**Saucer-shaped underwater inspection ROV, on a tether**

**Who and why**
- Small crews inspect quay walls, moored boats and water tanks. Today they hire divers.
- We want the first vehicles with pilot crews soon, and expect changes between batches.

**What it must do**
- Show live, lit video ahead, to both sides, behind and straight down, and the distance to what is inspected.
- Move in any level direction without turning, rise, dive, turn, and hold a tilt of 30 degrees.
- Make 0.25 m/s in slack water with 20 m of tether across the flow.
- Work for two hours at an average of 60 W.
- Cut its drive power from the surface stop button, and float up by itself.

**Limits**
- Passes a 450 mm round hatch. Height up to 400 mm with its tether fitting.
- Up to 10 kg in air, so one person can launch it.
- Depth 100 m, IP68, in sea and fresh water.
- Tether pull of 300 N, upward or sideways.
- A hand leaning with 150 N on any cover over a propeller.
- A 12 mm test finger must not reach the blades.

**Fits with**
- Our surface unit's tether: 5 mm, aramid-reinforced, with one data pair and one 12 V stop-loop pair. It carries no drive power.

**Service**
- The tether comes off, and the vehicle charges, without opening it.
- A broken window must not flood the main electronics.
- A damaged camera or light is replaced whole with hand tools.

**Volume and maker**
- 25 a year.
- The maker is a small marine-instrument workshop. Two people assemble, and it can have no mould that it can't cut itself.

# The design

**A dry can in a wet saucer**

At 100 m the water presses with 1 MPa, and that decides the layout. My first thought is to seal the saucer itself. A printed nylon dome with a 184 mm crown radius and a 2.5 mm wall would buckle, even if perfect, near 1.2·E·(t/R)² = 1.2 × 1,700 × (2.5/184)² = 0.38 MPa, or 38 m. So the yellow shell floods and only gives shape. The electronics sit in an upright aluminium cylinder inside it.

The battery sizes that cylinder. Two hours at 60 W needs 120 Wh, and a 14.4 V, 9 Ah pack holds 130 Wh. Its 113 x 69 mm footprint has a 132 mm diagonal, which passes a cap spigot of 140 mm bore and leads to a 150 mm seal bore. The tube is 160 mm outside and thinned inside to a 2 mm wall between the seals. Hoop stress is 1 × 80/2 = 40 MPa, against about 275 MPa yield for 6061-T6. The thin part is only 80 mm long, and would buckle near 7 MPa.

The caps are 10 mm thick. The bottom one is weakest round its central hole, where the recess for the bottom camera leaves 8.5 mm. A simply supported plate carries 1.24 × (77/8.5)² = 102 MPa there, and the hole about doubles it. The three small screw holes beside it at least double what is left 15 mm out: 102 × (1 + (10/15)²) × 2 = 294 MPa, past yield. That is the hull's smallest margin. Depth pushes the caps onto the tube, so the M5 screws carry only handling and the tether's pull. Each spigot has two 3 mm O-rings in a 2.4 mm gap, a 20 per cent squeeze.

**Eight pods round the rim**

The vehicle must slide any way without turning. Level tunnels would have to pass beside the hull. A 50 mm bore with its wall runs 107 mm off the axis, and even in a 450 mm saucer that is a chord of almost 400 mm, through the floats and lamps. Leaning whole ducts loses too: at the 57 degrees that the jets need, the inlets would face the middle of the vehicle instead of the open water above.

So eight upright ducts stand on a 312 mm circle. Each ends in an elbow with curved vanes that turn the jet about 57 degrees from upright, outward and alternately left and right along the rim. Mixing the eight gives all six motions. The price is thrust lost in the elbows.

Each propeller is 48.2 mm across with 42 mm pitch, and sits straight on a flooded outrunner. I expect 12.5 N at 5,700 rpm for 0.15 N m. The motor turns 480 rpm/V, so it gives 9.55/480 = 0.020 N m/A. At its 8 A limit that is 0.16 N m, less rotor drag. The speed takes 5,700/480 = 11.9 V of 14.4 V. There is no gearbox or shaft seal, but the motors rely on water for cooling and must never run dry under load. After ten seconds they are cut back to 4.5 A and 0.08 N m.

Lift is 8 × 12.5 × cos 57° = 54 N. Reversed, the pods blow straight up at about 10 N each, so the dive has 80 N. I estimate 19 N level at peak and 10 N sustained. At 0.25 m/s the body drags about 2 N (0.063 m², coefficient 1) and half the tether's load adds 2 N. The water that the ducts swallow may double that, so it should still fit within 10 N.

Ducts, hull, lower shell and the floats round the hull all meet on one 10 mm HDPE plate, which doesn't corrode. A peg under each duct keeps it out of a seat of the other hand.

**Looking out**

Four cameras look out at 47 degrees above level and one looks down. The rear one stands at 150 degrees, clear of the tether at 202.5. With 60 to 65 degrees of view each way in water, a belt between about 15 and 27 degrees below level, wider between the cameras' bearings, stays unseen until the vehicle tilts, and so does a gap on the level round 210 degrees until it turns. Each lens has its own ring of LEDs. Six lamps and an echo sounder sit in the bowl.

The four upper cameras and six lamps share one turned housing, so there is one piece to make 250 times a year. Each has its own sealed bulkhead and a plug on the hull. The bottom camera sits in a neck on the hull, again behind a bulkhead. A broken window should flood one port only.

**The pull of the tether**

If the tether were tied to the shell, 300 N would pass through printed bosses. Instead a 22 mm aluminium tube is screwed to the top cap round the tether's socket. Sideways, the tether bends over within about 25 mm of the nut's end, so the pull acts 79 mm above the flange: 300 × 79 = 23,700 N mm over a section modulus of 864 mm³ is 27 MPa. A nut reached from outside releases the tether, and the charger plugs into the same socket on a third pair of contacts. A moulded polyurethane boot spreads the bend.

**Making 25 a year**

Shells, ducts, guards, mounts and propellers are sintered PA12. That needs no mould, and the next batch can change. The shells are built leaning to save chamber room. Because they shrink unevenly, their posts and bosses sit in radial slots that centre them anyway. Bezels and ring nuts are turned acetal, and windows are turned and polished acrylic. Only the EPDM bumper and the tether boot need moulds, and both are round shapes the workshop can cut itself.

Motors, speed controllers, cameras, modem, computer, sounder, connectors and battery are bought. Eight motors at 8 A take 64 A, and the pack's protection allows 80 A. Opposite pairs of thrusters share a controller, so either one alone can raise the vehicle level. The stop loop holds the main switch on, so a cut tether also cuts the drives.

About 2.2 litres of closed-cell foam at 160 kg/m³ lifts 2.2 × 0.865 = 1.9 kg in sea water. Four steel slugs under the hull come off for fresh water. Zinc anodes on bare spot faces protect the caps.

**Order of work**

The bottom cap gets its sockets, camera neck, rods and tube, then the plate, lower floats and lower shell. The boards and battery hang from the top cap and go in as one unit. Thrusters drop in from above, their leads rise beside the hull to the top cap, and the upper floats follow. Camera leads have a loop that lets the upper shell lift 150 mm before they are unplugged. The tether goes on last.

**Against the brief**

- Hatch: met, 400 of 450 mm over the bumper.
- Height: met, 339 of 400 mm to the end of the boot.
- Mass: met. I planned 7 kg; the pieces with cables and paint add up to about 8.3 of the 10 kg.
- Depth and IP68: not met yet. The margin against yield is 275/204 = 1.3 at the bottom cap's hole but under 1 at the screw holes beside it, so the cap must be thickened there before release, and each hull is to be pressure-tested.
- Two hours at 60 W: to be tested. A fresh pack's label gives 130/60 = 2.2 h, which cold water may cut; one that has lost a tenth of its capacity falls just short, so it needs larger cells, or the buyer must say when packs are replaced. At the 40 A limit it lasts 13 minutes.
- 0.25 m/s with tether: I expect 0.3; to be tested. This is a slack-water vehicle.
- All directions and 30 degree tilt: righting takes 8.3 × 9.81 × 0.015 × sin 30° = 0.6 N m, and four pods at rated torque give about 1.5. To be tested.
- Video: met, with the two gaps named above.
- Distance: to be tested for walls and the bed, along the sounder's one line only, 33 degrees down, so the vehicle turns to aim it. It meets a wall 33 degrees off square and a level bed 57, so a smooth wall may return no echo until the vehicle tilts, and a smooth bed may return none even at 30 degrees, still 27 off square. Not met under a boat: at a tilt of 30 degrees it still points 3 degrees down, so a second sounder, looking up, must be added before release. Still to be worked out are its seat in the upper shell, a way through the crowded top cap, a third serial port on the computer, and about 30 cm³ of foam: with its plug and socket it weighs about 25 g in water, and deep in fresh water only 28 g of lift is spare.
- Stop: met by the loop.
- Floating up: to be tested. I estimate only 90 g of spare lift in sea water and 50 g in fresh with the four slugs off, and about 22 g less at depth. That leaves out the tether, whose weight in water must be asked of the buyer; if it sinks, foam must be added.
- Tether, 300 N: met in the stem; the nut under a sideways pull and the boot's bend are to be tested.
- Hand, 150 N: met in the guard's ribs, by the sum. With six ribs of 2 mm, a push at the cap's edge would put half on the nearest one, at 93 MPa against some 45 MPa for PA12. So there are fourteen of 2.4 mm, 12 mm long and 5.4 mm deep at the root. The nearest then takes 3/14, or 32 N: 32 × 12/(2.4 × 5.4²/6) = 33 MPa, and a push in the middle gives 11 MPa. A push on one edge, and the duct's foot, which stands on one side only, are to be tested.
- 12 mm finger: met by 4.3 mm, and each printed guard is to be gauged. The guard's slots are 7.7 mm at their widest and the vane throats 5.7 mm. Six ribs would leave windows of 11.6 mm, which a slimmer finger can enter. Arming the thrusters only in water must still be added to the control board, but that doesn't protect a hand at the launch. ISO 13857 wants the danger at least 20 mm behind a slot of up to 8 mm, and the blades lie 30 mm behind these. The cap stands 11 mm above the guard's mouth, so 11.3 cm² stays open, against 11.6 cm² for six ribs under a cap 7 mm up. The closer ribs still cost some thrust, which is to be measured.
- The surface unit's tether: met in size and pairs, by a six-pole plug for 5 mm aramid. The buyer must confirm that its data suits a two-wire Ethernet modem.
- Tether off and charging from outside: met.
- Broken window: met for the ten ports that plug in. The bottom camera's lead runs into the hull, so its cores must be sealed against creeping water, and tested with the neck flooded.
- Replacing ports: met. Upper ones need the upper shell off. Lamps also need the lower shell off, and the bottom camera needs the hull opened, which is slower.
- 25 a year with moulds cut in house: met.

The model doesn't have the thicker bottom cap, the second sounder and its foam yet.

Two more weak spots are mine. There are no feet, so a cradle cut from foam must still be added to the box; set down on deck without it, the vehicle rests on its bottom dome. And 40 A in the battery may shift the compass field by 2 µT in 20, about 6 degrees of heading, which must be corrected from the measured current before release.

design.py (build123d, millimetres) builds the pieces and their assembly, and ends with product, the parts list, where each made piece names the folder of its shop programs. Its other words: bodies: what moves as one, the first standing still; joins: how the copies of a body hold; joints: a tree, each at 0 in the pose drawn; cables: drawn only; order: each copy with the way it comes from, and how far; show: about six seconds of the product at work; stands: false if it is held, hung or bolted down; spins: how it spins; yearly: how many are made in a year; spec: the ratings, loads, sizes and flows of such a product; drives: what moves each axis; balances: it walks, flies, swims or balances. Part 1 of 3:

FILE: design.py
"""Saucer ROV: a flooded two-piece shell round a dry hull, with eight ducted thrusters, five cameras, six lamps and an echo sounder."""
import functools
import math

from build123d import *


# Heights count from the bumper's middle; bearings from the front dome (-y) toward +x.
EQUATOR = 193  # the bumper's middle above the bottom dome's tip

# Shells and bumper
WALL = 2.5
BUMPER_R, BUMPER_H, BUMPER_T = 200, 15, 6
BUMPER_WEB, BUMPER_BEAD = 3, 8  # the web between the shells and the bead behind them
RIM_R, SKIRT_R = 196, BUMPER_R - BUMPER_T
CROWN_Z, CROWN_R, SHOULDER_R, SHOULDER_ANGLE = 110, 184, 70, 42
FOOT_Z, BRIM_R, BRIM_Z = 17, 189, 14.5
BAND_R, BAND_Z = 192, -18.5
CREASE, KNEE, KNEE_BLEND = (162, -33.5), (112, -101), 120  # radius and height of the bowl's top and of the bend between its two cones
BOWL_END_R, BOWL_END_Z = 46, -151
POD_R, POD_Z = 156, 19
PODS = [22.5 + 45 * k for k in range(8)]
COLLAR_R, COLLAR_TOP_R = 35.5, 31
SCALLOP_R, SCALLOP_TAPER = 29.5, 3
ARCHES, ARCH_W, REBATE = [67.5, 112.5, 247.5, 292.5], 5, 1  # a shallow step frames the side scallops
COVE = [(144.6, 26), (148.6, 16.5)]  # the blend at the dome's foot
TETHER_HOLE, TETHER_SEAT_Z, TETHER_SEAT_D, TETHER_SEAT_SLOPE = 29.5, 101, 56, 28  # the seat is dished, and clears the boot as it bends
POCKETS = [45 * k for k in range(8)]
POCKET_IN, POCKET_OUT, POCKET_W, POCKET_CLEAR, POCKET_Z = 150, 183, 76, 38.5, -10
POCKET_LEAD = 3  # a chamfer under each pocket leads the shell past the guards' ears
POCKET_RIBS = [(148.5, 21), (148.5, -21), (166, 28.5), (166, -28.5)]
POCKET_DRAIN_R, POCKET_DRAIN_Y, POCKET_DRAIN_D = 173, 19, 11
SHELL_SCREW_R, SHELL_JOINT_Z, SHELL_SEAT_Z = 168, -20, -24
POSTS, POST_R, POST_D, POST_Z = [90 * k for k in range(4)], 133, 11, -24  # brackets in the lower shell, which the carrier lies on
# The posts and the upper shell's bosses stand in radial slots, which centre the carrier and the shells however they shrink
LOCATE_W, LOCATE_H, LOCATE_L, LOCATE_LEAD, CUP_D = POST_D + 0.2, 3, 1, 1.2, 18
INSERT_D, INSERT_L = 5, 8
# The shell floods and drains through two slots: bearing, height, turn from the slope, length, width, and the height of its lip
DRAINS = [(337.5, -50, 35, 31, 13, 0), (46, -105, 80, 22, 10, 2)]
WINDOWS, WINDOW_R, WINDOW_SPAN, WINDOW_W, WINDOW_Z = [90, 270], 64, 28, 30, -131  # each uncovers an anode and two trim slugs
BOWL_COLLAR_R, BOWL_COLLAR_H = 46.5, 1.5
CROWN_CAP_D, CROWN_CAP_H, CROWN_HOLE = 41, 4, 16
CROWN_SEAT_Z, CROWN_BOSS_Z = 109, 97
BLEED_Z, BLEED_D, BLEED_ANGLES, GALLERY_D = 104, 4.5, (45, 135), 34  # the air under the roof leaves through the boss and the crown cap
TRIMS, SLUG_D, SLUG_H, TRIM_FLOOR = [0, 180], 28, 10, 3
TRIM_CUP_D, TRIM_FLANGE, TRIM_FLANGE_OUT = 33, (15, 24), 7  # the flange's half axes, and how far up the slope it lies from the cup
TRIM_FLANGE_H, TRIM_FLANGE_EDGE = 4.5, 1.2

# Recesses beside the front and side domes: three points on the outer edge, down the slope, and three on the inner, back up it
RECESS_BEARING, RECESS_R, RECESS_Z, RECESS_RISE, RECESS_DEPTH = 28, 100, 81, 57, 12
RECESS_MOUTH = [(-33, 13), (0, 15.5), (34, 7), (26, -22), (-4, -12), (-36, -16)]
RECESS_FLOOR = [(-24, 12), (1, 13.5), (25, 7), (22, -7), (1, -1.5), (-19, -2.5)]
GRILLE_T, GRILLE_HOLE, GRILLE_PITCH, GRILLE_SCREWS = 1.2, 1.3, 2.4, [(-12, 6), (15, 2.5)]

# Ports: bearing, radius and height of the seat, and the axis's angle above level
CAMERAS = [(bearing, 106, 76, 47) for bearing in (0, 90, 270)] + [(150, 99, 70, 47)]  # the rear one is sunk, and stands aside from the tether
LAMPS = [(bearing, 144, -65, -33) for bearing in (53, 82, 150, 210, 287, 318)]  # the right pair stands aside from the sounder
SOUNDER, SOUNDER_D, SOUNDER_FACE_D, SOUNDER_H, SOUNDER_RIM = (30.5, 148, -56, -33), 30, 25, 10, (19.5, 2.5)  # the rim's radius and height
SOUNDER_THREAD, SOUNDER_PITCH, SOUNDER_STEM, SOUNDER_WEB, SOUNDER_NUT = 20, 1.5, 14, 6, (24, 5)
CAMERA_BEZEL_D, LAMP_BEZEL_D, BOTTOM_BEZEL_D = 60, 66, 84
COLLAR_LIFT, COLLAR_TILT = 1.2, 2  # a camera's collar leans with the shell, and stands proud of it all round
FLUTES, FLUTE_R, FLUTE_W, FLUTE_SPAN, FLUTE_Z = 8, 34, 4, 14, 3.5  # oval hollows round the bottom dome
BOTTOM_BEZEL_EDGE = 3.5  # the flat face falls to this height at its edge
DOME_R, BOTTOM_DOME_R, DOME_WALL, DOME_FLANGE = 19.5, 24, 3, 2.5
BOTTOM_PORT_Z, BOTTOM_DOME_RISE = -157, 9
LAMP_LENS_EDGE, LAMP_LENS_H = 5, 10.5
LAMP_HOLLOW = [(16.5, 2.5), (10.5, 5)]  # radius and depth of the room behind a lamp's lens
PORT_THREAD, BOTTOM_THREAD, PORT_PITCH = 44, 54, 1
NUT_THREAD, NUT_PITCH, NUT_D, NUT_H = 30, 1.5, 42, 6
PORT_FACE, PORT_HEAD, PORT_FLOOR, PORT_BACK, PORT_BOSS = 3, -7, -17, -23, -11  # along the axis from the seat
PORT_BORE, PORT_CAVITY, BEZEL_SKIRT_D, BEZEL_SKIRT, BEZEL_H = 33, 22, 48.5, -6, 7.5
PORT_FLATS = (-14, 13)  # for a 27 spanner; they are unequal, so a port enters the shell one way only and its camera is upright
PIN_R, PIN_D, PIN_DEPTH, BOTTOM_PIN_R, BOTTOM_PIN_D, BOTTOM_PIN_DEPTH = 26.2, 2.5, 2.2, 36, 4, 4  # for pin spanners, in the bezels' backs
BOSS_D, BOSS_STEP, BEZEL_LIFT = 54, -8, 0.4  # a bezel stands clear of the shell, so it always seats on its dome
SEAL_CORD, SEAL_STEP, PORT_SEAL_D, BOTTOM_SEAL_D = 2, 1.5, 38, 47
LIGHT_D, LIGHT_SCREW_R, LIGHT_SCREW_ANGLES, BOARD_T = 32.4, 13.8, (0, 170), 1.6  # a board fits one way only
LIGHT_PLUG, LIGHT_PLUG_H = (0, 9.4), 4.3  # the socket under a light board
LIGHT_VENT, LIGHT_VENT_D = (-9.4, -3.5), 1.5  # evens the air's pressure on both sides of the board
LENS_D, LENS_PITCH, LENS_H, CAMERA_W, CAMERA_H = 12, 0.5, 16.8, 14, 8
CAMERA_PEG, CAMERA_PEG_D = (5.6, -5.6), 1.5
HOOD_D, HOOD_RIM_D, HOOD_H, HOOD_RING, HOOD_RING_Z = 14, 16.2, 15.4, (14, 1.5), 16.95
REFLECTOR_D, REFLECTOR_H, NECK_NOSE, NECK_NOSE_D = 14, 6, BOTTOM_DOME_RISE + 5, 38

# Thrusters
GUARD_D, GUARD_RING_Z, GUARD_CAP_D, GUARD_CAP_Z, GUARD_TOP_Z, GUARD_RIBS = 56, 23.5, 26.5, 34.5, 39, 14
GUARD_MOUTH_D = 45
GUARD_PLAY, GUARD_RIB_T, GUARD_RIB_UNDER = 1.2, 2.4, 8.5
DUCT_BORE, DUCT_WALL, DUCT_TOP, DUCT_PLAY = 50, 2.2, 4, 0.6
ELBOW_ROOF, ELBOW_FLOOR, ELBOW_HEEL, ELBOW_R, ELBOW_FLARE, ELBOW_CORNER = -15.5, -33.5, 16, 186.5, 35, 8  # it flares to the jet's side
VANES, VANE_PITCH, VANE_T, VANE_DEPTH, VANE_TOP, VANE_ROOT, VANE_MIDDLE = 8, 9, 1.2, 12, -17, 154, (173, 8)
VANE_IN, VANE_OUT, VANE_BEARING = -5, 40, 60  # from the underside's normal, and in its plane
EAR_R, EAR_D, EAR_T, EAR_FLARE, EAR_LEAD, EARS = 31, 7, 2.5, 40, 0.8, [60, 205, 300]  # clear of the motor's lead at 180
FOOT_SCREWS, FOOT_R, FOOT_SPAN, FOOT_T, EAR_FOOT = [(-35, 23), (-35, -23)], 47, 110, 5.5, -6
FOOT_PEG, PEG_HOLE, PEG_L, FOOT_PLAY = (-42, 8), 6, 5, 0.15  # the peg stands on the side of the jet
MOUNT_TOP, MOTOR_Z, HUB_D, HUB_T, LEAD_Z = 16, 15, 26, 3, 13.8
MOTOR_D, MOTOR_H, MOTOR_BASE_D, MOTOR_BASE_T, STATOR_D, STACK = 28, 22, 25.6, 3.5, 22, 10
MOTOR_SCREWS = [(0, 8), (0, -8), (9.5, 0), (-9.5, 0)]  # the usual 16 x 19 cross of M3 holes
SHAFT_D, SHAFT_FLAT, SHAFT_L = 5, 2, 15
PROP_D, PROP_PITCH, PROP_BLADES, PROP_HUB_H, PROP_NUT_CLEAR = 48.2, 42, 4, 8, 14
PROP_SECTIONS = [(4, 7.5, 2.2), (10, 10.5, 2), (17, 15.5, 1.6), (25, 19, 1.2)]  # radius, chord and thickness

# Hull and frame
HULL_D, HULL_BORE, HULL_WAIST, HULL_L, HULL_TOP = 160, 150, 156, 126, 26
HULL_BOTTOM = HULL_TOP - HULL_L
CAP_T, SPIGOT_L, SPIGOT_BORE, SPIGOT_PLAY, HULL_LEAD = 10, 18, 140, 0.15, (1, 3.5)
HULL_SEAL_D, HULL_CORD, GROOVE_D, GROOVE_W, GROOVES = 145, 3, 145.2, 4, [4, 10.5]
RODS, ROD_R, ROD_D, LUG_R, LUG_BLEND = [33.75 + 90 * k for k in range(4)], 86.5, 10, 6.5, 6.5
ROD_STUD, ROD_TAP, ROD_PILOT, PRY_W, PRY_DEPTH = 9, 17, 8, 1.2, 2
BARE, BARE_SCREW_D, BARE_ANODE_D = 0.3, 10, 26  # spot faces left bare in anodising, which bond both caps and the rods to the anodes
CARRIER_R, CARRIER_T, CARRIER_CLEAR = 140, 10, 35.5
NECK_D, NECK_PILOT, NECK_WAY, NECK_SCREW_R, NECK_SCREWS = 44, 1.5, 20, 15, [60, 180, 290]  # unequal, so the neck fits one way only
KEELS, KEEL_R, KEEL_D, KEEL_BORE, KEEL_H = [0, 180], 28.5, 68, 45, 7
ANODES, ANODE_D, ANODE_H = [bearing - WINDOW_SPAN / 2 for bearing in WINDOWS], 25, 7
STACKS = [bearing + WINDOW_SPAN / 2 for bearing in WINDOWS]  # two trim slugs each, which come off for fresh water
FLOATS, FLOAT_IN, FLOAT_GAP, FLOAT_BOLT_R, FLOAT_HOLE = [45 + 90 * k for k in range(4)], 83, 2, 108, 8.5
UPPER_FLOAT_R, UPPER_FLOAT_H, LOWER_FLOAT_R, LOWER_FLOAT_H = 133, 40, 136, 20
FLOAT_TOP_IN, FLOAT_TOP_R, FLOAT_TOP_Z, FLOAT_CHANNEL_W = 87, 129, 48, 50
FLOAT_CHANNEL, FLOAT_SCALLOP_R = CAMERAS[3][0] - FLOATS[1], SCALLOP_R + WALL + 1.5
LUG_NOTCH_W, LEAD_NOTCH_W, FLOAT_SINK_D, FLOAT_SINK = 18, 8, 13, 5
FLOAT_RELIEF_R, FLOAT_RELIEF_H, FLOAT_GROOVE_W, FLOAT_GROOVE_H = 49, 12, 10, 20
CROWN_FLOAT_R, CROWN_FLOAT_H, CROWN_SKIRT_R, CROWN_SKIRT_H = 58, 33, 68, 29
CROWN_THREAD = [CROWN_BOSS_Z - CROWN_FLOAT_H - CROWN_SEAT_Z + z for z in (-NUT_H - 1, 4)]  # on the crown cap's stem

# Ways through the caps (M10 bulkheads in 10.2 holes) as radius and bearing, 25 or more apart for fingers and spanners
OUTER_RING, INNER_RING, WAY_D = 58, 30, 10.2
HEAD_H, NOSE_H, LEAD_PLUG_D, LEAD_PLUG_Z, LEAD_PLUG_L = 5, 11, 13, 15, 14  # a wet-mate socket and its elbow plug
WAY_SEAL, GLAND_SEAL = (11, 1.5), (6.5, 1)  # bore and cord of the O-rings under the M10 and M6 heads
MOTOR_WAYS = [(OUTER_RING, bearing) for bearing in (15, 75, 105, 165, 232.5, 262.5, 292.5, 345)]
CAMERA_WAYS = [(INNER_RING, bearing) for bearing in (15, 135, 315, 255)]
TETHER_WAY, DEPTH_WAY, VENT_WAY = (55, 202.5), (OUTER_RING, 45), (OUTER_RING, 135)
WAYS = [*MOTOR_WAYS, *CAMERA_WAYS, TETHER_WAY, DEPTH_WAY, VENT_WAY]
LAMP_WAYS = [(OUTER_RING, bearing) for bearing in (347.5, 12.5, 37.5, 142.5, 167.5, 192.5)]
SOUNDER_WAY = (OUTER_RING, 322.5)
LOW_WAYS = [*LAMP_WAYS, SOUNDER_WAY]  # in the bottom cap
RISER_R, AIR_SLOT_R, AIR_SLOT_W, AIR_SLOTS = 87, 94, 15, [45, 78, 135, 225, 282, 315]  # motor leads rise beside the hull, and air rises through the carrier

# Tether
TETHER_D, TETHER_L = 5, 350
BOOT_D, BOOT_ROOT, BOOT_NECK_D, BALL_D, BALL_Z = 17.5, 87, 13, 17.5, 119
RELIEF = [(9.5, 0), (7.2, 7), (6.2, 20)]
STEM_D, STEM_PITCH, STEM_TOP, STEM_THREAD_L, STEM_BORE = 22, 1.5, 78, 12, 14.2
STEM_FLANGE_D, STEM_FLANGE_T, STEM_BLEND, STEM_SCREW_R = 40, 7, 1.2, 16
STEM_PILOT, STEM_PILOT_H, STEM_SLOT_W, STEM_SLOT_H = 18.8, 5.5, 6, 3  # the pilot centres on the socket's head, and the slot drains it
PLUG_D, PLUG_COLLAR_D, PLUG_COLLAR_H, PLUG_SPIGOT_D = 14, 20, 4, 10
LOCK_D, LOCK_Z, LOCK_TOP, LOCK_PLAY, LOCK_BELL, LOCK_NOTCH = 28, 68, 97, 0.2, 25, (4, 2.5)  # the tether's nut

# Compass
MAST_D, MAST_PITCH, MAST_BORE, MAST_TOP, MAST_BORE_TOP, MAST_THREAD_L = 12, 1.5, 8, 96, 90, 12
MAST_FLANGE_D, MAST_AF, MAST_SLOT_W, MAST_SLOT_H = 21, 18, 2, 3
MAST_HOLE, MAST_SEAL, MAST_SEAT_D, MAST_SEAT_H = 12.2, (12, 1.5), 16.4, 1.15
COMPASS_STRIP, COMPASS_TAIL, COMPASS_PLUG = (6.8, 68), (11, 13), (0, -8.5)

# Electronics
PLATE_D, PLATE_T, PILLAR_L, PILLAR_AF, PILLAR_R, PILLARS = 136, 4, 40, 10, 62.5, [60, 120, 217, 323]
PLATE_TOP = HULL_TOP - PILLAR_L
PLATE_UNDER = PLATE_TOP - PLATE_T
PLATE_FLAT, SPACER_L, MODULE_H = 60, 5, 7
ESC_SIZE, ESC_PLACES = (40, 42), [(44, 0), (-44, 0)]
ESC_HOLES = [(x, y) for x in (-15.25, 15.25) for y in (-15.25, 15.25)]  # the 30.5 square of four-channel controllers
COMPUTER_SIZE, COMPUTER_Y, COMPUTER_HOLES = (40, 65), -12, [(x, y) for x in (-16, 16) for y in (-28.5, 28.5)]
MODEM_SIZE, MODEM_Y, MODEM_HOLES = (40, 26), 42, [(-16, 0), (16, 0)]
POWER_SIZE, POWER_PLACE, POWER_HOLES = (106, 54), (-5, 5), [(x, y) for x in (-49, 49) for y in (-23, 23)] + [(-5, -23)]
FUSE_PLACES, FUSE_PEG_D = [(-27.9, -0.5), (28.4, -0.5)], 2.4
CONTROL_SIZE, CONTROL_Y, CONTROL_HOLES = (60, 36), -41, [(x, y) for x in (-26, 26) for y in (-14, 14)]
POWER_PLUGS = {"battery": (-5, 2.35), "esc 1": (-28, 18.6), "esc 2": (18, 18.6), "tether": (-38, -23), "charge": (-27, -22.5),
    "control": (9, -23), "computer": (38, -22.5), "modem": (27, -22.5), "lamps 1": (49, 6.5), "lamps 2": (49, 14),
    **{f"ring {k + 1}": (-49.5, 7.3 * (k - 2)) for k in range(5)}}
CONTROL_PLUGS = {"esc 1": (-15, -13), "depth": (0, -13), "esc 2": (15, -13), "computer": (-15, 13), "power": (1, 13), "leak": (16, 13),
    "compass": (-25.5, 4), "battery": (-25.5, -5.5)}
GAP_PAD, GAP_PAD_PLACE = (56, 12, 5.5), (-19, -7)  # behind the main switch and the 5 V converter
BATTERY, BATTERY_Z, CRADLE_T, CRADLE_PLAY, CRADLE_R = (113, 69, 43), -91.5, 2.5, 1, 68
CRADLE_POSTS, CRADLE_POST_D, CRADLE_SEAT = [(x, y) for x in (-46, 46) for y in (-41, 41)], 10, 4
BLOCK, BLOCK_XS, BLOCK_SCREW_Y, BLOCK_PLAY, BLOCK_PAD_T = (32, 54, 6), (-36, 36), 18, 1.5, 3  # under the battery
SUNK_HEAD_D, BLOCK_SINK, BLOCK_TAP, BLOCK_DRILL = 6.72, 0.5, 5.5, 6.5  # ISO 10642 M3, sunk under the block's face
STRAP_W, STRAP_T, STRAP_Y, PAD_T, PAD_FITTED = 16, 2, 40, 1.5, 1
MOTOR_CABLE, LAMP_CABLE, CAMERA_CABLE = 4.2, 3.5, 3.5

UP, DOWN = (Align.CENTER, Align.CENTER, Align.MIN), (Align.CENTER, Align.CENTER, Align.MAX)
FLIP = Rot(180, 0, 0)
# The shells are built leaning, to take the least of the sintering chamber
UPPER_NEST, LOWER_NEST = Rot(0, 64, 0) * Rot(53, 0, 0), Rot(0, 69, 0) * Rot(42, 0, 0)


def sin(angle):
    return math.sin(math.radians(angle))


def cos(angle):
    return math.cos(math.radians(angle))


def polar(radius, bearing, *z):
    return (radius * sin(bearing), -radius * cos(bearing), *z)


def around(bearing):
    """Turns +x outward along a bearing."""
    return Rot(0, 0, bearing - 90)


def port(bearing, radius, z, rise):
    """A seat on the shell, with +z outward and +x down the slope."""
    return around(bearing) * Pos(radius, 0, z) * Rot(0, 90 - rise, 0)


def pod(bearing):
    return around(bearing) * Pos(POD_R, 0, 0)


def section(*corners):
    """Half the section of a round piece: corners (radius, z); a third number is the radius of the arc that leads to it."""
    with BuildSketch(Plane.XZ) as sketch:
        with BuildLine():
            for a, b in zip(corners, [*corners[1:], corners[0]]):
                RadiusArc(a[:2], b[:2], b[2]) if len(b) > 2 else Line(a[:2], b)
        make_face()
    return sketch.sketch


def turned(*corners):
    with BuildPart() as piece:
        revolve(section(*corners), Axis.Z)
    return piece.part


def rod(d, z0, z1):
    return Solid.make_cylinder(d / 2, z1 - z0, Plane.XY.offset(z0))


# ---------------------------------------------------------------- shells

def dome(inset, base):
    """The upper dome down to z = base: a crown arc that blends into the shoulder's curve."""
    crown, shoulder, apart = CROWN_R - inset, SHOULDER_R - inset, CROWN_R - SHOULDER_R
    centre_r, centre_z = apart * sin(SHOULDER_ANGLE), CROWN_Z - CROWN_R + apart * cos(SHOULDER_ANGLE)
    foot = math.degrees(math.acos((base - centre_z) / shoulder))
    points = [(centre_r + shoulder * sin(a), centre_z + shoulder * cos(a)) for a in (SHOULDER_ANGLE, foot)]
    with BuildPart() as body:
        with BuildSketch(Plane.XZ):
            with BuildLine():
                RadiusArc((0, CROWN_Z - inset), points[0], crown)
                Spline(points, tangents=[(cos(a), -sin(a)) for a in (SHOULDER_ANGLE, foot)])
                Polyline(points[-1], (0, base), (0, CROWN_Z - inset))
            make_face()
        revolve(axis=Axis.Z)
    return Rot(0, 0, 8) * body.part


def scallop(grow, base):
    height = 70 - base
    foot = SCALLOP_R + grow + (POD_Z - base) * math.tan(math.radians(SCALLOP_TAPER))
    return Solid.make_cone(foot, foot - height * math.tan(math.radians(SCALLOP_TAPER)), height, Plane.XY.offset(base))


def pocket(grow):
    """A rim pocket on +x, between two pods."""
    with BuildPart() as tool:
        with BuildSketch(Plane.XY.offset(POCKET_Z - grow)) as outline:
            with Locations((POD_R, 0)):
                Rectangle(POCKET_W, POCKET_W + 2 * grow)
            Circle(POCKET_OUT + grow, mode=Mode.INTERSECT)
            Circle(POCKET_IN - grow, mode=Mode.SUBTRACT)
            with PolarLocations(POD_R, 2, -PODS[0], 4 * PODS[0]):
                Circle(POCKET_CLEAR - grow, mode=Mode.SUBTRACT)
            fillet(outline.vertices(), 2 + grow)
        extrude(amount=POD_Z - POCKET_Z + grow + 3)
        for side in (1, -1):
            lead, r, z = POCKET_LEAD - 0.6 * (WALL - grow), POCKET_CLEAR - grow, POCKET_Z - grow
            add(Rot(0, 0, side * PODS[0]) * Pos(POD_R, 0) * Solid.make_cone(r + lead + 1, r - 1, lead + 2, Plane.XY.offset(z - 1)), mode=Mode.SUBTRACT)
    return tool.part


def recess_outline(points, side, grow=0.0):
    with BuildSketch() as outline:
        with BuildLine():
            p = [(x, side * y) for x, y in points]
            ThreePointArc(*p[:3])
            Line(p[2], p[3])
            ThreePointArc(*p[3:])
            Line(p[5], p[0])
        make_face()
        fillet(outline.vertices(), 1.5)
        if grow:
            offset(amount=grow)
    return outline.face()


def recess_place(bearing, side):
    return port(bearing + side * RECESS_BEARING, RECESS_R, RECESS_Z, RECESS_RISE)


def recess(side, grow):
    with BuildPart() as tool:
        loft([Pos(0, 0, -RECESS_DEPTH - grow) * recess_outline(RECESS_FLOOR, side, grow), recess_outline(RECESS_MOUTH, side, 1.3 * grow)], ruled=True)
    return tool.part


def recesses(grow):
    tools = {side: recess(side, grow) for side in (1, -1)}
    return [recess_place(camera[0], side) * tools[side] for camera in CAMERAS[:3] for side in tools]


def port_collar(bezel_d, depth):
    """The raised ring that a bezel sits on."""
    r = bezel_d / 2
    return turned((0, 0), (r + 1, 0), (r + 4, -2, 4), (r + 4 + (depth - 2) / 4, -depth), (0, -depth))


def port_flats(play=0.0):
    return [Pos(x + math.copysign(play + 5, x), 0, PORT_HEAD) * Box(10, NUT_THREAD, -PORT_BACK, align=DOWN, mode=Mode.PRIVATE) for x in PORT_FLATS]


def port_hole():
    """Room for the bezel's skirt, then a web that keys the housing's flats and is clamped between its head and its ring nut."""
    return rod(BEZEL_SKIRT_D + 0.5, PORT_HEAD, 1) + (rod(NUT_THREAD + 0.5, PORT_BOSS - 1, PORT_HEAD) - port_flats(0.15))


def tether_seat(grow):
    """A shallow cone round the tether's hole, which cuts the dome on its uphill side."""
    r, rim, slope = TETHER_HOLE / 2 - 2, TETHER_SEAT_D / 2, sin(TETHER_SEAT_SLOPE) / cos(TETHER_SEAT_SLOPE)
    z = TETHER_SEAT_Z - 2 * slope - grow / cos(TETHER_SEAT_SLOPE)
    return Pos(*polar(*TETHER_WAY)) * turned((0, z), (r, z), (rim, z + (rim - r) * slope), (rim, CROWN_Z + 1), (0, CROWN_Z + 1))


@functools.cache
def upper_skin():
    with BuildPart() as skin:
        add(dome(0, BRIM_Z - 2))
        add([pod(bearing) * scallop(0, 0) for bearing in PODS], mode=Mode.SUBTRACT)
        fillet([e for e in skin.edges(Select.NEW) if e.bounding_box().max.Z > POD_Z], 3)
        add(recesses(0), mode=Mode.SUBTRACT)
        fillet(skin.edges(Select.NEW), 1.5)
        marks = [pod(bearing) * scallop(ARCH_W, 0) for bearing in ARCHES]
        sunk = dome(REBATE, 0)
        add([mark - sunk for mark in marks], mode=Mode.SUBTRACT)
        add(tether_seat(0), mode=Mode.SUBTRACT)
        cove = turned(COVE[0], (*COVE[1], -18), (COVE[1][0], BRIM_Z), (COVE[0][0], BRIM_Z))
        add(cove - [pod(bearing) * scallop(ARCH_W if bearing in ARCHES else 1.5, 0) for bearing in PODS])
        add([port(*camera) * Pos(0, 0, COLLAR_LIFT) * Rot(0, -COLLAR_TILT, 150) * port_collar(CAMERA_BEZEL_D, 9 + COLLAR_LIFT) for camera in CAMERAS[:3]])
        add([port(*camera) * rod(CAMERA_BEZEL_D + 1, 0, 14) for camera in CAMERAS], mode=Mode.SUBTRACT)
        with BuildPart():  # the brim, with its pockets and pod collars
            revolve(section((0, SHELL_JOINT_Z), (0, POD_Z - 0.3), (POCKET_IN - 6, POD_Z - 0.3), (POCKET_IN - 2, FOOT_Z - 0.2, -7),
                (BRIM_R - 1, BRIM_Z), (BRIM_R + 1.5, BRIM_Z - 1, 4), (RIM_R, BUMPER_H / 2), (SKIRT_R, BUMPER_H / 2),
                (SKIRT_R, BUMPER_WEB / 2), (BRIM_R, BUMPER_WEB / 2), (BRIM_R, SHELL_JOINT_Z)), Axis.Z)
            add([around(bearing) * pocket(0) for bearing in POCKETS], mode=Mode.SUBTRACT)
            fillet([e for e in edges(Select.NEW) if e.center().Z > 0], 1.2)
            add([around(bearing) * Pos(*rib) * rod(3, POCKET_Z - 1, BRIM_Z - 1) for bearing in POCKETS for rib in POCKET_RIBS])
            collar = turned((0, POD_Z), (COLLAR_TOP_R, POD_Z), (COLLAR_R - 1.5, POD_Z - 2, 4), (COLLAR_R, BRIM_Z - 3), (0, BRIM_Z - 3))
            add([pod(bearing) * collar for bearing in PODS])
    return skin.part


def grille_place(side):
    """On the floor of a front recess; the left grille is the right one turned over."""
    return recess_place(0, side) * Pos(0, 0, -RECESS_DEPTH)


def bleed_holes(z):
    return [Pos(0, 0, z) * Rot(0, 0, angle) * Rot(0, 90, 0) * rod(BLEED_D, -CROWN_CAP_D / 2 - 0.5, CROWN_CAP_D / 2 + 0.5) for angle in BLEED_ANGLES]


@functools.cache
def make_upper_shell():
    with BuildPart() as room:
        add(dome(WALL, BRIM_Z - WALL))
        revolve(section((0, SHELL_JOINT_Z - 5), (0, FOOT_Z - WALL), (POCKET_IN - 6, FOOT_Z - WALL), (BRIM_R - 1, BRIM_Z - WALL),
            (SKIRT_R - WALL, BUMPER_H / 2), (SKIRT_R - WALL, SHELL_JOINT_Z - 5)), Axis.Z)
        backing = dome(WALL + REBATE, 0)
        add([pod(bearing) * scallop(ARCH_W + WALL, FOOT_Z) - backing for bearing in ARCHES], mode=Mode.SUBTRACT)  # keeps the wall behind the arches
        add([pod(bearing) * scallop(WALL, FOOT_Z - WALL - 0.5) for bearing in PODS], mode=Mode.SUBTRACT)
        add([pod(bearing) * rod(2 * SCALLOP_R + 2 * WALL + 2, 0, POD_Z - WALL) & Pos(*polar(POD_R - 22, bearing)) * rod(26, 0, POD_Z)
            for bearing in PODS])  # room for the motor's lead
        add([around(bearing) * pocket(WALL) for bearing in POCKETS], mode=Mode.SUBTRACT)
        add([*recesses(WALL), tether_seat(WALL)], mode=Mode.SUBTRACT)
        add([port(*camera) * (rod(CAMERA_BEZEL_D + (2 if camera in CAMERAS[:3] else 6), BOSS_STEP, 10) + rod(BOSS_D, PORT_BOSS, BOSS_STEP))
            for camera in CAMERAS], mode=Mode.SUBTRACT)
        add([around(bearing) * Pos(SHELL_SCREW_R, 0) * rod(POST_D, SHELL_JOINT_Z, POCKET_Z) for bearing in POCKETS], mode=Mode.SUBTRACT)
        add(rod(CROWN_CAP_D, CROWN_BOSS_Z, CROWN_Z), mode=Mode.SUBTRACT)
        add([grille_place(side) * Pos(x, side * y) * rod(7.5, -10, 0) for side in (1, -1) for x, y in GRILLE_SCREWS], mode=Mode.SUBTRACT)
    with BuildPart() as shell:
        add(upper_skin())
        add(room.part, mode=Mode.SUBTRACT)
        holes = [pod(bearing) * turned((0, 0), (0, POD_Z + 2), (GUARD_D / 2 + GUARD_PLAY, POD_Z + 2), (GUARD_D / 2 + GUARD_PLAY, POD_Z - 3),
            (GUARD_D / 2 + 2.3, POD_Z - 6), (GUARD_D / 2 + 2.3, 0)) for bearing in PODS]
        holes += [port(*camera) * port_hole() for camera in CAMERAS]
        holes += [rod(NUT_THREAD + 0.5, CROWN_BOSS_Z - 1, CROWN_SEAT_Z) + rod(CROWN_CAP_D + 0.5, CROWN_SEAT_Z, CROWN_Z + 1)]
        holes += [rod(GALLERY_D, BLEED_Z - BLEED_D / 2 - 0.2, BLEED_Z + BLEED_D / 2 + 0.2), *bleed_holes(BLEED_Z)]
        holes += [Pos(*polar(*TETHER_WAY)) * rod(TETHER_HOLE, CROWN_BOSS_Z - 8, CROWN_Z)]
        holes += [around(bearing) * Pos(SHELL_SCREW_R, 0) * rod(INSERT_D, SHELL_JOINT_Z, POCKET_Z + 1) for bearing in POCKETS]
        holes += [around(bearing) * Pos(POCKET_DRAIN_R, y) * rod(POCKET_DRAIN_D, POCKET_Z - 5, POCKET_Z + 1)
            for bearing in POCKETS for y in (POCKET_DRAIN_Y, -POCKET_DRAIN_Y)]
        holes += [grille_place(side) * Pos(x, side * y) * rod(2.8, -11, 1) for side in (1, -1) for x, y in GRILLE_SCREWS]
        # Air leaves through a window under each grille as the shell floods
        holes += [grille_place(side) * Pos(1.5, side * 5.5) * Rot(0, 0, -7 * side) * Box(17, 10, 8, mode=Mode.PRIVATE) for side in (1, -1)]
        add(holes, mode=Mode.SUBTRACT)
    with BuildPart() as nested:
        add(UPPER_NEST * shell.part)
    return nested.part


UNDERSIDE = math.degrees(math.atan2(BAND_Z - CREASE[1], BAND_R - CREASE[0]))  # the slope under the brim
FLANK = math.degrees(math.atan2(CREASE[1] - KNEE[1], CREASE[0] - KNEE[0]))  # and that of the bowl's upper cone
BORE_R, DUCT_R = DUCT_BORE / 2, DUCT_BORE / 2 + DUCT_WALL


def underside(radius):
    """A place under the brim on +x, with +z inward."""
    return Pos(radius, 0, BAND_Z - (BAND_R - radius) * sin(UNDERSIDE) / cos(UNDERSIDE)) * Rot(0, -UNDERSIDE, 0)


def flank(bearing, z):
    return port(bearing, CREASE[0] - (CREASE[1] - z) * cos(FLANK) / sin(FLANK), z, FLANK - 90)


def hand(bearing):
    """The way along the rim that a thruster's jet leans: +1 toward higher bearings."""
    return 1 if PODS.index(bearing) % 2 == 0 else -1


def elbow(side, grow):
    """The way from under a propeller out to the brim's underside, round the pod's axis"""
    r, heel, floor, roof = BORE_R + grow, ELBOW_HEEL + grow, ELBOW_FLOOR - grow, ELBOW_ROOF + grow
    with BuildPart() as way:
        with BuildSketch(Plane.XY.offset(roof)) as plan:
            with BuildLine():
                straight, flared = (0, -side * r), (-r * sin(ELBOW_FLARE), side * r * cos(ELBOW_FLARE))
                ThreePointArc(straight, (-r, 0), flared)
                Polyline(flared, (flared[0] + 70 * cos(ELBOW_FLARE), flared[1] + side * 70 * sin(ELBOW_FLARE)), (45, straight[1]), straight)
            make_face()
            with Locations((-POD_R, 0)):
                Circle(ELBOW_R + grow, mode=Mode.INTERSECT)
            fillet(plan.vertices().filter_by(lambda v: v.X > 10), ELBOW_CORNER + grow)
        extrude(amount=floor - roof - 1)
        with BuildSketch(Plane.XZ):
            with Locations((-r - 0.5, floor)):
                RectangleRounded(4 * r, 4 * heel, heel, align=(Align.MIN, Align.MIN))
        extrude(amount=3 * r, both=True, mode=Mode.INTERSECT)
    return way.part


def elbows(grow):
    tools = {side: elbow(side, grow) for side in (1, -1)}
    return [pod(bearing) * tools[hand(bearing)] for bearing in PODS]


@functools.cache
def bowl(inset):
    """The lower shell's outside, or its inside at inset: a band, the brim's underside, and two cones."""
    with BuildPart() as body:
        with BuildSketch(Plane.XZ) as half:
            Polygon((RIM_R + 1, 10), (-10, 10), (-10, BOWL_END_Z), (BOWL_END_R, BOWL_END_Z), KNEE, CREASE, (BAND_R, BAND_Z), (RIM_R, -BUMPER_H / 2),
                align=None)
            for corner, radius in ((KNEE, KNEE_BLEND), (CREASE, 1), ((BAND_R, BAND_Z), 4)):
                fillet(half.vertices().sort_by_distance((*corner, 0))[0], radius)
            if inset:
                offset(amount=-inset)
            with Locations((0, -BUMPER_H / 2)):
                Rectangle(SKIRT_R - inset if inset else BUMPER_R, EQUATOR, align=(Align.MIN, Align.MAX), mode=Mode.INTERSECT)
                Rectangle(SKIRT_R - inset, (BUMPER_H - BUMPER_WEB) / 2 + inset, align=(Align.MIN, Align.MIN))
        revolve(axis=Axis.Z)
    return Rot(0, 0, 100) * body.part


def drain(length, width, grow, z0, z1, taper=0):
    with BuildPart() as tool:
        with BuildSketch(Plane.XY.offset(z1)):
            SlotOverall(length + 2 * grow, width + 2 * grow)
        extrude(amount=z0 - z1, taper=-taper)
    return tool.part


def window(bearing, grow, z0, z1):
    with BuildPart() as tool:
        with BuildSketch(Plane.XY.offset(z0)):
            with BuildLine(mode=Mode.PRIVATE):
                middle = CenterArc((0, 0), WINDOW_R, bearing - 90 - WINDOW_SPAN / 2, WINDOW_SPAN)
            SlotArc(middle, WINDOW_W + 2 * grow)
        extrude(amount=z1 - z0)
    return tool.part


@functools.cache
def lower_skin():
    with BuildPart() as skin:
        add(bowl(0))
        r = LAMP_BEZEL_D / 2
        add([port(*lamp) * turned((0, 0), (r + 0.5, 0), (r + 2, -1.5, 2), (r + 3.5, -14), (0, -14)) for lamp in LAMPS])
        (rim, high), r = SOUNDER_RIM, SOUNDER_D / 2 + 0.5
        add(port(*SOUNDER) * turned((0, 0), (r, 0), (r, high - 1), (r + 1, high, 1), (rim - 2, high), (rim, high - 1.5, 2.5), (rim + 3, -8), (0, -8)))
        add([flank(bearing, z) * Rot(0, 0, turn) * drain(length, width, 1.5, -5, lip, 25) for bearing, z, turn, length, width, lip in DRAINS if lip])
        add([window(bearing, WALL, WINDOW_Z, HULL_BOTTOM - CAP_T) for bearing in WINDOWS])  # a rim that guards the slugs
        low = BOWL_END_Z - BOWL_COLLAR_H
        add(turned((0, low), (BOWL_COLLAR_R - 1.5, low), (BOWL_COLLAR_R, low + 1.5, -1.5), (BOWL_COLLAR_R, BOWL_END_Z + 2), (0, BOWL_END_Z + 2)))
    return skin.part


def bracket():
    """A post for the carrier on +x, and a web from it to the wall and to a shell screw's boss."""
    with BuildPart() as body:
        with BuildSketch(Plane.XZ):
            Polygon((POST_R, SHELL_JOINT_Z + 6), (POST_R + 12, SHELL_JOINT_Z - 0.5), (SHELL_SCREW_R, SHELL_JOINT_Z - 0.5),
                (SHELL_SCREW_R, CREASE[1] - 4), (CREASE[0] - 6, CREASE[1] - 4), (POST_R, POST_Z), align=None)
        extrude(amount=POST_D / 2 - 1, both=True)
        top = LOCATE_H - CARRIER_T
        add(Pos(POST_R, 0) * turned((0, POST_Z), (0, top), (POST_D / 2 - 0.8, top), (POST_D / 2, top - 0.8), (POST_D / 2, POST_Z)))
    return body.part


def cup():
    """The radial slot that takes a boss of the upper shell, with a lead-in."""
    with BuildPart() as tool:
        for z, grow in ((0, 0), (LOCATE_H - LOCATE_LEAD, 0), (LOCATE_H + 0.1, LOCATE_LEAD + 0.1)):
            with BuildSketch(Plane.XY.offset(SHELL_JOINT_Z + z)):
                SlotCenterToCenter(LOCATE_L, LOCATE_W + 2 * grow)
        loft(ruled=True)
    return tool.part


def trim_seat():
    """Room for a trim cap's cup, up to the brim's underside."""
    with BuildPart() as tool:
        add(Pos(SHELL_SCREW_R, 0) * rod(TRIM_CUP_D + 0.8, KNEE[1], 0))
        split(bisect_by=Plane(underside(SHELL_SCREW_R) * Pos(0, 0, 0.5)), keep=Keep.BOTTOM)
    return tool.part


@functools.cache
def make_lower_shell():
    low = CREASE[1] - 20
    with BuildPart() as room:
        add(bowl(WALL))
        add([port(*lamp) * rod(BOSS_D, PORT_BOSS, 0) for lamp in LAMPS], mode=Mode.SUBTRACT)
        add(port(*SOUNDER) * rod(SOUNDER_D + 4, -SOUNDER_WEB, 0), mode=Mode.SUBTRACT)
        add([around(bearing) * bracket() for bearing in POSTS], mode=Mode.SUBTRACT)
        add([around(bearing) * Pos(SHELL_SCREW_R, 0) * rod(CUP_D, low, SHELL_JOINT_Z + LOCATE_H) for bearing in POCKETS], mode=Mode.SUBTRACT)
        add([around(bearing) * Pos(SHELL_SCREW_R, 0) * rod(TRIM_CUP_D + 2 * WALL, low, SHELL_SEAT_Z + 3) for bearing in TRIMS], mode=Mode.SUBTRACT)
    with BuildPart() as shell:
        add(lower_skin())
        add(room.part, mode=Mode.SUBTRACT)
        add(elbows(DUCT_PLAY), mode=Mode.SUBTRACT)  # the jets' outlets under the brim
        holes = [port(*lamp) * port_hole() for lamp in LAMPS]
        holes += [port(*SOUNDER) * rod(SOUNDER_THREAD + 0.5, -SOUNDER_WEB - 1, 1)]
        holes += [around(bearing) * Pos(POST_R, 0) * rod(INSERT_D, -CARRIER_T - INSERT_L, 0) for bearing in POSTS]
        holes += [around(bearing) * Pos(SHELL_SCREW_R, 0) * cup() for bearing in POCKETS]
        holes += [rod(BOTTOM_BEZEL_D + 1.6, BOWL_END_Z - BOWL_COLLAR_H - 1, BOWL_END_Z + 8)]
        holes += [window(bearing, 0, BOWL_END_Z, HULL_BOTTOM - CAP_T) for bearing in WINDOWS]
        for bearing in POCKETS:
            well = SLUG_D + 0.6 if bearing in TRIMS else 8.5
            holes += [around(bearing) * Pos(SHELL_SCREW_R, 0) * (rod(5, SHELL_SEAT_Z, SHELL_JOINT_Z + 1) + rod(well, low, SHELL_SEAT_Z))]
        holes += [around(bearing) * trim_seat() for bearing in TRIMS]
        holes += [flank(bearing, z) * Rot(0, 0, turn) * drain(length, width, 0, -8, lip + 3) for bearing, z, turn, length, width, lip in DRAINS]
        add(holes, mode=Mode.SUBTRACT)
    with BuildPart() as nested:
        add(LOWER_NEST * shell.part)
    return nested.part


def make_bumper():
    """A tread between the shells' rims; its web is pinched between their skirts, and a bead lies behind them."""
    half, web, bead, inner = BUMPER_H / 2, BUMPER_WEB / 2 + 0.2, BUMPER_BEAD / 2, SKIRT_R - WALL - 0.2
    return turned((SKIRT_R, half), (BUMPER_R - 3, half), (BUMPER_R - 0.5, half - 2.5, 3), (BUMPER_R - 0.5, 2.5 - half, 25), (BUMPER_R - 3, -half, 3),
        (SKIRT_R, -half), (SKIRT_R, -web), (inner, -web), (inner, -bead), (inner - 2.5, -bead),
        (inner - 2.5, bead), (inner, bead), (inner, web), (SKIRT_R, web))


def make_vent_grille():
    outline = recess_outline(RECESS_FLOOR, 1, -0.4)
    spots = [(GRILLE_PITCH * (i + j % 2 / 2), GRILLE_PITCH * j * sin(60)) for i in range(-10, 11) for j in range(-3, 7)]
    with BuildPart() as grille:
        with BuildSketch():
            add(outline)
            with Locations([p for p in spots if outline.is_inside(p) and outline.outer_wire().distance_to((*p,
                0)) > GRILLE_HOLE + 0.3 and min(math.dist(p, s) for s in GRILLE_SCREWS) > 4.2]):
                Circle(GRILLE_HOLE / 2, mode=Mode.SUBTRACT)
            with Locations(GRILLE_SCREWS):
                Circle(1.9, mode=Mode.SUBTRACT)
        extrude(amount=GRILLE_T)
    return grille.part


def make_crown_cap():
    """The shell's air vent; its stem carries the crown float, and the compass mast stands in its bore."""
    r, stem, bore, end = CROWN_CAP_D / 2, NUT_THREAD / 2, CROWN_HOLE / 2, CROWN_THREAD[0]
    with BuildPart() as cap:
        revolve(section((bore, CROWN_CAP_H - 0.5), (bore + 0.5, CROWN_CAP_H), (bore + 2, CROWN_CAP_H), (r, 1),
            (r, 0), (stem, 0), (stem, end + 1), (stem - 1, end), (bore, end)), Axis.Z)
        add(bleed_holes(BLEED_Z - CROWN_SEAT_Z), mode=Mode.SUBTRACT)
    return cap.part


def make_trim_cap():
    """A cup for a trim slug, with an oval flange that lies on the brim's underside; z = 0 is the slug's seat."""
    r, skin = TRIM_CUP_D / 2, Plane(Pos(-SHELL_SCREW_R, 0, -SHELL_SEAT_Z - 0.3) * underside(SHELL_SCREW_R))
    with BuildPart() as cap:
        revolve(section((0, 3), (r, 3), (r, 1 - SLUG_H), (r - 6.5, -SLUG_H - 5.5, 6.5), (0, -SLUG_H - 5.5)), Axis.Z)
        split(bisect_by=skin, keep=Keep.BOTTOM)
        for z, size in ((0, TRIM_FLANGE), (-TRIM_FLANGE_EDGE, TRIM_FLANGE), (-TRIM_FLANGE_H, (TRIM_FLANGE[0] - 3, r - 1))):
            with BuildSketch(skin.offset(z)):
                with Locations((TRIM_FLANGE_OUT, 0)):
                    Ellipse(*size)
        loft(ruled=True)
        add(rod(SLUG_D + 0.4, -SLUG_H, 10), mode=Mode.SUBTRACT)
        add([rod(4.5, -SLUG_H - 6, 0), rod(8.2, -SLUG_H - 6, -SLUG_H - TRIM_FLOOR)], mode=Mode.SUBTRACT)
    return cap.part

def weight(d, h, bore=4.5):
    r = d / 2
    return turned((bore / 2, 0), (r - 0.5, 0), (r, -0.5), (r, 0.5 - h), (r - 0.5, -h), (bore / 2, -h))


def make_trim_slug():
    return weight(SLUG_D, SLUG_H)


def make_keel_weight():
    """A ring round the bottom camera's neck"""
    with BuildPart() as keel:
        add(weight(KEEL_D, KEEL_H, KEEL_BORE))
        with Locations([polar(KEEL_R, bearing) for bearing in KEELS]):
            Hole(2.25)
    return keel.part


# ---------------------------------------------------------------- camera and lamp ports

def port_head(thread, seal_d, nose=0.0):
    """The end that every port shares: the light board's shoulder, a step for the dome's O-ring, and the bezel's thread."""
    r, step, cavity, bore, top = thread / 2, PORT_FACE - SEAL_STEP, PORT_CAVITY / 2, PORT_BORE / 2, PORT_FACE + nose
    return [(cavity, nose - 1), (cavity + 1, nose), (bore, nose), (bore, top - 0.3), (bore + 0.3, top),
        *([(NECK_NOSE_D / 2, top), (NECK_NOSE_D / 2, PORT_FACE)] if nose else []), (seal_d / 2, PORT_FACE),
        (seal_d / 2, step), (r - 0.7, step), (r, step - 0.7), (r, PORT_HEAD)]


def port_bulkhead(nose=0.0):
    """The cavity's floor, with M6 for the penetrator."""
    return [(3, PORT_BACK + nose), (3, PORT_FLOOR + nose), (PORT_CAVITY / 2, PORT_FLOOR + nose)]


LIGHT_SCREWS = [(LIGHT_SCREW_R * cos(angle), LIGHT_SCREW_R * sin(angle)) for angle in LIGHT_SCREW_ANGLES]
LIGHT_TAP, NUT_RUN_OUT = 4.2, PORT_HEAD - 1.6 * NUT_PITCH


def make_port_housing():
    r, tail = NUT_THREAD / 2, NUT_THREAD / 2 - 1.2
    with BuildPart() as housing:
        revolve(section(*port_head(PORT_THREAD, PORT_SEAL_D), (r, PORT_HEAD), (r, PORT_FLOOR),
            (tail, PORT_FLOOR - 1.2), (tail, PORT_BACK + 0.5), (tail - 0.5, PORT_BACK), *port_bulkhead()), Axis.Z)
        add(port_flats(), mode=Mode.SUBTRACT)
        with Locations(LIGHT_SCREWS):
            Cylinder(1, LIGHT_TAP + 1, align=DOWN, mode=Mode.SUBTRACT)
    return housing.part


NECK_SEAT, NECK_TAP, NECK_DRILL = BOTTOM_PORT_Z - (HULL_BOTTOM - CAP_T + NECK_PILOT), 8.6, 10
NECK_HOLES = [polar(NECK_SCREW_R, 180 - bearing, NECK_SEAT) for bearing in NECK_SCREWS]  # it hangs upside down


def make_camera_neck():
    """The bottom camera's housing, screwed to the cap from inside the hull; its bulkhead keeps the hull dry if the dome breaks"""
    r, step = NECK_D / 2, NECK_SEAT + SEAL_STEP
    with BuildPart() as neck:
        revolve(section(*port_head(BOTTOM_THREAD, BOTTOM_SEAL_D, NECK_NOSE), (r, PORT_HEAD), (r, step + 0.2), (r - 0.2, step), (PORT_SEAL_D / 2, step),
            (PORT_SEAL_D / 2, NECK_SEAT), (PORT_CAVITY / 2, NECK_SEAT), (PORT_CAVITY / 2, PORT_BACK + NECK_NOSE), *port_bulkhead(NECK_NOSE)), Axis.Z)
        with Locations([(x, y, NECK_NOSE) for x, y in LIGHT_SCREWS]):
            Cylinder(1, LIGHT_TAP + 1, align=DOWN, mode=Mode.SUBTRACT)
        with Locations(NECK_HOLES):
            Cylinder(2, NECK_DRILL, align=UP, mode=Mode.SUBTRACT)  # M4
    return neck.part


def bezel_bore(dome_r, thread, mouth):
    """From the thread's mouth, through the thread's relief, to the lip that bears on the dome's flange."""
    r, lip = thread / 2, PORT_FACE + DOME_FLANGE
    return [(r + 0.6, mouth), (r, mouth + 0.6), (r, PORT_FACE - 1), (r + 0.1, PORT_FACE - 1), (r + 0.1, lip),
        (dome_r + 0.2, lip), (dome_r + 0.2, BEZEL_H - 0.4), (dome_r + 0.6, BEZEL_H)]


BEZEL_PINS = [(PIN_R, 0, BEZEL_LIFT), (-PIN_R, 0, BEZEL_LIFT)]


def bezel(d):
    r, skirt = d / 2, BEZEL_SKIRT_D / 2
    with BuildPart() as ring:
        revolve(section(*bezel_bore(DOME_R, PORT_THREAD, BEZEL_SKIRT), (DOME_R + 3.5, BEZEL_H), (DOME_R + 4.5, BEZEL_H - 1), (r, 1.5, 16),
            (r, BEZEL_LIFT), (skirt, BEZEL_LIFT), (skirt, BEZEL_SKIRT + 0.5), (skirt - 0.5, BEZEL_SKIRT)), Axis.Z)
        with Locations(BEZEL_PINS):
            Cylinder(PIN_D / 2, PIN_DEPTH, align=UP, mode=Mode.SUBTRACT)
    return ring.part


def make_camera_bezel():
    return bezel(CAMERA_BEZEL_D)


def make_lamp_bezel():
    return bezel(LAMP_BEZEL_D)


BEZEL_RIM = BOTTOM_PORT_Z - BOWL_END_Z - 1  # the bottom bezel's edge inside the shell
BOTTOM_PINS = [(side * BOTTOM_PIN_R, 0, BEZEL_RIM) for side in (1, -1)]


def make_bottom_bezel():
    """A wide, flat ring, with a bead round the dome."""
    r, bead, edge = BOTTOM_BEZEL_D / 2, BOTTOM_DOME_R + 3, BOTTOM_BEZEL_EDGE
    with BuildPart() as ring:
        revolve(section(*bezel_bore(BOTTOM_DOME_R, BOTTOM_THREAD, BEZEL_RIM), (bead, BEZEL_H), (bead + 1, BEZEL_H - 0.5), (r - 1.5, edge + 1),
            (r, edge - 0.8, 2), (r, BEZEL_RIM + 0.5), (r - 0.5, BEZEL_RIM)), Axis.Z)
        with Locations(BOTTOM_PINS):
            Cylinder(BOTTOM_PIN_D / 2, BOTTOM_PIN_DEPTH, align=UP, mode=Mode.SUBTRACT)
        with BuildSketch(Plane.XY.offset(FLUTE_Z)):
            with BuildLine(mode=Mode.PRIVATE):
                middle = CenterArc((0, 0), FLUTE_R, -FLUTE_SPAN / 2, FLUTE_SPAN)
            with PolarLocations(0, FLUTES):
                SlotArc(middle, FLUTE_W)
        extrude(amount=BEZEL_H, mode=Mode.SUBTRACT)
    return ring.part


def make_dome():
    """z = 0 is the sealing face, and the centre of both spheres."""
    r, flange, inner = DOME_R, PORT_THREAD / 2 - 0.7, DOME_R - DOME_WALL
    return turned((0, inner, -inner), (0, r), (math.sqrt(r**2 - DOME_FLANGE**2), DOME_FLANGE, r), (flange, DOME_FLANGE), (flange, 0), (inner, 0))


def make_lamp_lens():
    """A low, thick window; z = 0 is the sealing face."""
    r, flange, rise = DOME_R, PORT_THREAD / 2 - 0.7, LAMP_LENS_H - LAMP_LENS_EDGE
    return turned((0, LAMP_HOLLOW[-1][1]), (0, LAMP_LENS_H), (r, LAMP_LENS_EDGE, (r**2 + rise**2) / (2 * rise)), (r, DOME_FLANGE), (flange, DOME_FLANGE),
        (flange, 0), (LAMP_HOLLOW[0][0], 0), *LAMP_HOLLOW)


def make_bottom_dome():
    r, flange, inner, rise = BOTTOM_DOME_R, BOTTOM_THREAD / 2 - 0.7, BOTTOM_DOME_R - DOME_WALL, BOTTOM_DOME_RISE
    return turned((0, inner + rise, -inner), (0, r + rise), (r, rise, r), (r, DOME_FLANGE),
        (flange, DOME_FLANGE), (flange, 0), (inner, 0), (inner, rise))


def make_ring_nut():  # knurled
    r, bore = NUT_D / 2, NUT_THREAD / 2
    return turned((bore + 0.4, 0), (r - 0.5, 0), (r, -0.5), (r, 0.5 - NUT_H), (r - 0.5, -NUT_H), (bore, -NUT_H), (bore, -0.4))


HOOD_SEAT = HOOD_RING_Z - HOOD_RING[1] / 2 - BOARD_T


def make_lens_hood():
    """Screws onto the M12 x 0.5 lens mount and clamps the camera to the light board. Its lip carries a black O-ring that presses on the dome
    and shuts the lens off from the LEDs. It is slim, so their light passes it to the lens's axis, and bright, so it throws the rest outward:
    in water a port gives 85 cd on the axis and 60 or more to 55 degrees from it, and the lens sees 60 to 65 degrees each way"""
    r, rim, ring = HOOD_D / 2, HOOD_RIM_D / 2, HOOD_RING[0] / 2
    return turned((LENS_D / 2, 0), (LENS_D / 2, HOOD_H), (ring, HOOD_H), (ring, HOOD_SEAT), (rim, HOOD_SEAT), (rim, HOOD_SEAT - 0.5),
        (r, HOOD_SEAT - 3), (r, 0))


def make_lamp_board():
    with BuildPart() as board:
        with BuildSketch():
            Circle(LIGHT_D / 2)
            with Locations(LIGHT_SCREWS):
                Circle(1.1, mode=Mode.SUBTRACT)
            with Locations(LIGHT_VENT):
                Circle(LIGHT_VENT_D / 2, mode=Mode.SUBTRACT)
        extrude(amount=BOARD_T)
    return board.part


def make_light_board():
    """The ring round a camera's lens"""
    with BuildPart() as board:
        add(make_lamp_board())
        Hole(LENS_D / 2 + 0.2)
        with Locations(CAMERA_PEG):
            Hole(CAMERA_PEG_D / 2 + 0.05)
    return board.part


def make_lamp_reflector():
    r = REFLECTOR_D / 2
    return turned((3.2, 0), (3.2, 0.8), (r - 0.8, REFLECTOR_H, 15), (r, REFLECTOR_H), (r, REFLECTOR_H - 1), (5, 1, -15), (5, 0))


def make_camera():
    with BuildPart() as camera:
        Box(CAMERA_W, CAMERA_W, CAMERA_H, align=DOWN)
        fillet(camera.edges().filter_by(Axis.Z), 1.5)
        revolve(section((0, 0), (0, LENS_H + 1.5), (LENS_D / 2 - 1, LENS_H, 9), (LENS_D / 2, LENS_H - 0.5), (LENS_D / 2, 0)), Axis.Z)
        with Locations(CAMERA_PEG):
            Cylinder(CAMERA_PEG_D / 2, BOARD_T - 0.2, align=UP)
        with Locations((0, 0, -CAMERA_H)):
            Box(7, 4, 2, align=DOWN)  # keyed socket, entered from the side
    return camera.part


SOUNDER_TAIL = -SOUNDER_STEM - 3


def make_echo_sounder():
    """Gives the distance to the hull or the bed that is inspected. Its domed face is potted, and z = 0 lies on the shell."""
    r, face, stem, rise = SOUNDER_D / 2, SOUNDER_FACE_D / 2, SOUNDER_THREAD / 2, SOUNDER_H - 3
    return turned((0, SOUNDER_TAIL), (0, SOUNDER_H), (face, 3, (face**2 + rise**2) / (2 * rise)), (r - 1, 3), (r, 2, 1), (r, 0), (stem, 0),
        (stem, 1 - SOUNDER_STEM), (stem - 1, -SOUNDER_STEM), (4, -SOUNDER_STEM), (3, SOUNDER_TAIL))


# ---------------------------------------------------------------- thrusters, each round the z axis with +x outward

EAR_PLACES = [(EAR_R * cos(a), EAR_R * sin(a)) for a in EARS]
PROP_SEAT = MOTOR_Z - MOTOR_H


def ears(z, hole):
    """Three ears that flare into a ring, as a sketch at height z."""
    with BuildSketch(Plane.XY.offset(z)) as sketch:
        Circle(DUCT_R)
        with Locations([Rot(0, 0, angle) * Pos(EAR_R, 0) for angle in EARS]):
            Circle(EAR_D / 2)
            tip = (EAR_D / 2 * sin(EAR_FLARE), EAR_D / 2 * cos(EAR_FLARE))
            root = (tip[0] - 13 * cos(EAR_FLARE), tip[1] + 13 * sin(EAR_FLARE))
            Polygon(tip, root, (root[0], -root[1]), (tip[0], -tip[1]), align=None)
        with Locations(EAR_PLACES):
            Circle(hole / 2, mode=Mode.SUBTRACT)
        Circle(BORE_R, mode=Mode.SUBTRACT)
    return sketch.sketch


def lead_slot(z0, z1):
    return Pos(-BORE_R, 0, z0) * Solid.make_box(8, MOTOR_CABLE + 1, z1 - z0, Plane((-5, -MOTOR_CABLE / 2 - 0.5, 0)))


def vanes(side):
    """Curved vanes across the outlet turn the jet along the rim. Their throats of 5.7 keep fingers out"""
    r = VANE_DEPTH / (sin(VANE_OUT) - sin(VANE_IN))
    with BuildPart() as cascade:
        with BuildSketch(Plane.XZ):
            with BuildLine(mode=Mode.PRIVATE):
                camber = CenterArc((r * cos(VANE_OUT), r * sin(VANE_OUT)), r, 180 + VANE_IN, VANE_OUT - VANE_IN)
            with GridLocations(VANE_PITCH, 0, VANES, 1):
                SlotArc(camber, VANE_T)
        extrude(amount=DUCT_BORE, both=True)
    return Pos(-POD_R, side * VANE_MIDDLE[1]) * underside(VANE_MIDDLE[0]) * Rot(0, 0, side * VANE_BEARING) * cascade.part
